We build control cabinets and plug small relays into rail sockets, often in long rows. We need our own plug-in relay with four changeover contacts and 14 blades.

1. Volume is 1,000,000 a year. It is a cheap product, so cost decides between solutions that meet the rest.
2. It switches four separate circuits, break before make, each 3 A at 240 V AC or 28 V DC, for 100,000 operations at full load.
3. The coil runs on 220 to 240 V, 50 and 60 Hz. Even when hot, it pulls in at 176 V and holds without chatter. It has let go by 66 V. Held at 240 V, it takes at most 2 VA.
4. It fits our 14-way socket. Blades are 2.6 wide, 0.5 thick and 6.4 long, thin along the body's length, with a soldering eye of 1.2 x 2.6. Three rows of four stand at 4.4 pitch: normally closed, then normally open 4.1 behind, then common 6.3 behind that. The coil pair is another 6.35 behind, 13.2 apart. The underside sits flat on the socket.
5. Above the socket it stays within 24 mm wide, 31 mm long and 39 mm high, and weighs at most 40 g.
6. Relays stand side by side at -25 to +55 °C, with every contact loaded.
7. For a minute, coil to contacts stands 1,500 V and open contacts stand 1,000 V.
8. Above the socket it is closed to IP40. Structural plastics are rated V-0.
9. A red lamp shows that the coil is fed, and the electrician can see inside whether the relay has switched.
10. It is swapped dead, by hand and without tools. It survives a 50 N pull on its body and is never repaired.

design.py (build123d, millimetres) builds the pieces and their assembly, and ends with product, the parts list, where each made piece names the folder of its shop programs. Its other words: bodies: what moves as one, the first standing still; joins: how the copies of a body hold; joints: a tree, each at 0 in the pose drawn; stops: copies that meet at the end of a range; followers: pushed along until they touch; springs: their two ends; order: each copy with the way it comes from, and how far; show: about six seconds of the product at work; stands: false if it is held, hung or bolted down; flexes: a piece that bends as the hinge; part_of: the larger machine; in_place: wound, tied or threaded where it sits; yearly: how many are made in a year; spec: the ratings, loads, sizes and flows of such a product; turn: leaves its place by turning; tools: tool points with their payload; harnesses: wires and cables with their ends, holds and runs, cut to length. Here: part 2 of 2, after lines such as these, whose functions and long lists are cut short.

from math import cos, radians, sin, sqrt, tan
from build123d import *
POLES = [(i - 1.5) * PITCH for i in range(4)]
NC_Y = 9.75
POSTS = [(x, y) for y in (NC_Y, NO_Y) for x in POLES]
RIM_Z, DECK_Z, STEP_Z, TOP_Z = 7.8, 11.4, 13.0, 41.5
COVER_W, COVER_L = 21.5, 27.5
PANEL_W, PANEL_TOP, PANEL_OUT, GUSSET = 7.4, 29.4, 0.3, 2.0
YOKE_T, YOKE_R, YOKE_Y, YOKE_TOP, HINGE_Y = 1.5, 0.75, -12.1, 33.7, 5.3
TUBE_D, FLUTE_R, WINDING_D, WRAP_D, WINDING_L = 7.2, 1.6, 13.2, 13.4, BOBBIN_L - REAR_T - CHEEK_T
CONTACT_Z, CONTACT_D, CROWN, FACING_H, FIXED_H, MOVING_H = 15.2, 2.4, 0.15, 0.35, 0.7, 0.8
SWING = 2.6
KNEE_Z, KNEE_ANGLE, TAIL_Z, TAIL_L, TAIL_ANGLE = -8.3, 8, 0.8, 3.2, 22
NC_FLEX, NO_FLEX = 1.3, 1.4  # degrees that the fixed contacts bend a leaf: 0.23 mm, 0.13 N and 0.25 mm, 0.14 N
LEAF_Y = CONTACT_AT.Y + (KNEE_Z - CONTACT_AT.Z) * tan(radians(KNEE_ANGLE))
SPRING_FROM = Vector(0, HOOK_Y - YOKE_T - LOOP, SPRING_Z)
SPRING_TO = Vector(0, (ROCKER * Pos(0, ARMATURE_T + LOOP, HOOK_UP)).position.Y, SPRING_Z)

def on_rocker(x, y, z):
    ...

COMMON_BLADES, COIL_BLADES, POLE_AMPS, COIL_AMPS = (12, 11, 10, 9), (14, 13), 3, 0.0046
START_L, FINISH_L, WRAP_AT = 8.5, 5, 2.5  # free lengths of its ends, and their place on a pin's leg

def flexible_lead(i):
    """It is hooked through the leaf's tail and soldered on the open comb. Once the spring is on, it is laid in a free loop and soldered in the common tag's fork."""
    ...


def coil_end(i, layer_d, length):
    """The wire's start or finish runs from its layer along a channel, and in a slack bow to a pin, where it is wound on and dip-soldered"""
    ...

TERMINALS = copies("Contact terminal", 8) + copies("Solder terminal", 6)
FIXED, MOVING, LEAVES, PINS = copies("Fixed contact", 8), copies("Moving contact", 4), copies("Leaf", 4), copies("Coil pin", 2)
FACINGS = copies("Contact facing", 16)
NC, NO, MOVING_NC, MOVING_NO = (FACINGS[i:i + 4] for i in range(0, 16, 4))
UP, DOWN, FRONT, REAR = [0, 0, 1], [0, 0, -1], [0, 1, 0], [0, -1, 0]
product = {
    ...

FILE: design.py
    "joins": [
        *[[terminal, "Base-1", "stake"] for terminal in TERMINALS],
        *[[contact, holder, "stake"] for contact, holder in [*zip(FIXED, TERMINALS), *zip(MOVING, LEAVES)]],
        *[[facing, contact, "weld"] for facing, contact in zip(FACINGS, FIXED + 2 * MOVING)],  # cold-welded in the header
        *[["Carrier-1", leaf, "overmould"] for leaf in LEAVES],
        ["Carrier-1", "Armature-1", "stake"],
        ["Core-1", "Yoke-1", "stake"],
        ["Core-1", "Shading ring-1", "stake"],
        ["Bobbin-1", "Core-1", "press"],
        *[[pin, "Bobbin-1", "press"] for pin in PINS],
        *[[pin, terminal, "solder"] for pin, terminal in zip(PINS, TERMINALS[-2:])],
        ["Winding-1", "Bobbin-1", "linked"],  # wound on it
        ["Coil wrap-1", "Winding-1", "glue"],  # adhesive tape
        ["Lamp holder-1", "Yoke-1", "snap"],
        ["LED-1", "Lamp holder-1", "press"],
        ["LED-1", "Solder terminal-5", "solder"],
        ["LED-1", "Resistor-1", "solder"],
        ["Resistor-1", "Solder terminal-6", "solder"],
        ["Cover-1", "Base-1", "snap"],
    ],
    "joints": [
        # The armature rocks on the yoke's edge without a pin, and each leaf bends along its whole free length
        {"name": "pull", "type": "hinge", "on": "frame", "moves": "rocker", "at": on_rocker(0, 0, 0), "axis": [-1, 0, 0], "range": [0, SWING]},
        *[{"name": f"leaf {i}", "type": "hinge", "on": "rocker", "moves": f"tip {i}", "at": on_rocker(x, LEAF_Y, KNEE_Z), "axis": [1, 0, 0],
           "range": [0, NC_FLEX + NO_FLEX], "flexes": f"Leaf-{i}"} for i, x in enumerate(POLES, 1)],
    ],
    "stops": [
        {"joint": "pull", "at": 0, "between": [MOVING_NC[0], NC[0]]},  # all four NC contacts share this stop
        {"joint": "pull", "at": SWING, "between": ["Armature-1", "Core-1"]},
    ],
    "followers": [{"joint": f"leaf {i}", "between": contacts, "toward": -1} for i, contacts in enumerate(zip(MOVING_NO, NO), 1)],
    "springs": [{"copy": "Return spring-1", "from": ["frame", tuple(SPRING_FROM)], "to": ["rocker", tuple(SPRING_TO)]}],
    "harnesses": [coil_end(1, TUBE_D, START_L), coil_end(2, WINDING_D, FINISH_L), *map(flexible_lead, (2, 3, 1, 4))],  # the inner leads are laid first
    "order": [
        # The facings come on their rivets; a moving contact's second one sits on the shank's end and is spread with it
        *[{"group": f"post {i}", "steps": [{"put": [terminal]}, *({"put": [part], "from": REAR if y == NC_Y else FRONT, "travel": 4} for part in rivet)]}
          for i, (terminal, (_, y), *rivet) in enumerate(zip(TERMINALS, POSTS, FIXED, FACINGS), 1)],
        {"put": ["Base-1"]},
        {"put": TERMINALS[8:], "from": UP, "travel": 15},
        *[{"put": [f"@post {i}"], "from": UP, "travel": 20} for i in range(8, 0, -1)],
        {"group": "coil", "steps": [
            {"put": ["Bobbin-1"]},
            *[{"put": [pin], "from": [side, 0, 0], "travel": 5} for pin, side in zip(PINS, (-1, 1))],
            {"put": ["Winding-1"], "in_place": "wound"},
            {"put": ["Coil wrap-1"], "in_place": "wound"}]},
        {"group": "magnet", "steps": [
            {"put": ["Yoke-1"]},
            {"put": ["@coil"], "from": FRONT, "travel": 22},
            {"put": ["Core-1"], "from": FRONT, "travel": 22},  # staked on an anvil that keeps the pole face level with the hinge edge
            {"put": ["Shading ring-1"], "from": FRONT, "travel": 5}]},
        {"put": ["@magnet"], "from": UP, "travel": 15},
        {"put": ["Base screw, thread lock-1"], "from": DOWN, "travel": 16},
        {"group": "comb", "steps": [
            {"put": LEAVES},
            {"put": MOVING, "from": FRONT, "travel": 6},
            {"put": MOVING_NC, "from": FRONT, "travel": 6},
            {"put": MOVING_NO, "from": REAR, "travel": 6},
            {"put": ["Carrier-1"], "from": UP, "travel": 15}]},  # it is moulded round the leaves
        {"group": "rocker", "steps": [
            {"put": ["@comb"]},
            {"put": ["Shield-1"], "from": REAR, "travel": 6},
            {"put": ["Armature-1"], "from": REAR, "travel": 6}]},
        {"put": ["@rocker"], "turn": {"at": [0, HINGE_Y, CONTACT_Z], "axis": [-1, 0, 0], "angle": 5}, "path": [[0, 0, 4.5], [0, 15, 0]]},
        {"group": "lamp", "steps": [
            {"put": ["Lamp holder-1"]},
            {"put": ["LED-1"], "path": [[0, 0, 6], [-8, 0, 0]]},
            {"put": ["Resistor-1"], "path": [[0, 0, 5], [12, 0, 0]]}]},
        {"put": ["@lamp"], "from": UP, "travel": 28},
        {"put": ["Return spring-1"], "from": UP, "travel": 6},  # the rear loop drops on, and the front one is drawn over its hook
        {"put": ["Arc barrier-1"], "path": [[0, 0, 2.3], [0, 10, 0]]},  # after the contacts are set
        {"put": ["Cover-1"], "from": UP, "travel": 36},
    ],
    "show": 2 * [
        {"light": True, "seconds": 0.2}, {"move": {"pull": SWING}, "seconds": 0.5}, {"seconds": 1},
        {"light": False, "seconds": 0.2}, {"move": {"pull": 0}, "seconds": 0.5}, {"seconds": 0.6},
    ],
    "stands": False,
    "part_of": "control cabinet, in a 14-way relay socket",
    "spec": {
        "size": [COVER_W, COVER_L + PANEL_OUT, TOP_Z], "grams": 33,
        "mates": [["Base-1", "relay 14 blade"]],
        "swap": {"pull": UP, "grip": "Cover-1", "live": False, "tools": False},
        "volts": 230, "hz": 50, "watts": 1.1, "watts_lost": 1.5, "celsius": [-25, 55],
        "amps": POLE_AMPS, "ka": 1,  # each pole, behind the cabinet's 6 A fuse
        "ip": 40,  # above the socket; the blades are bare
    },
}
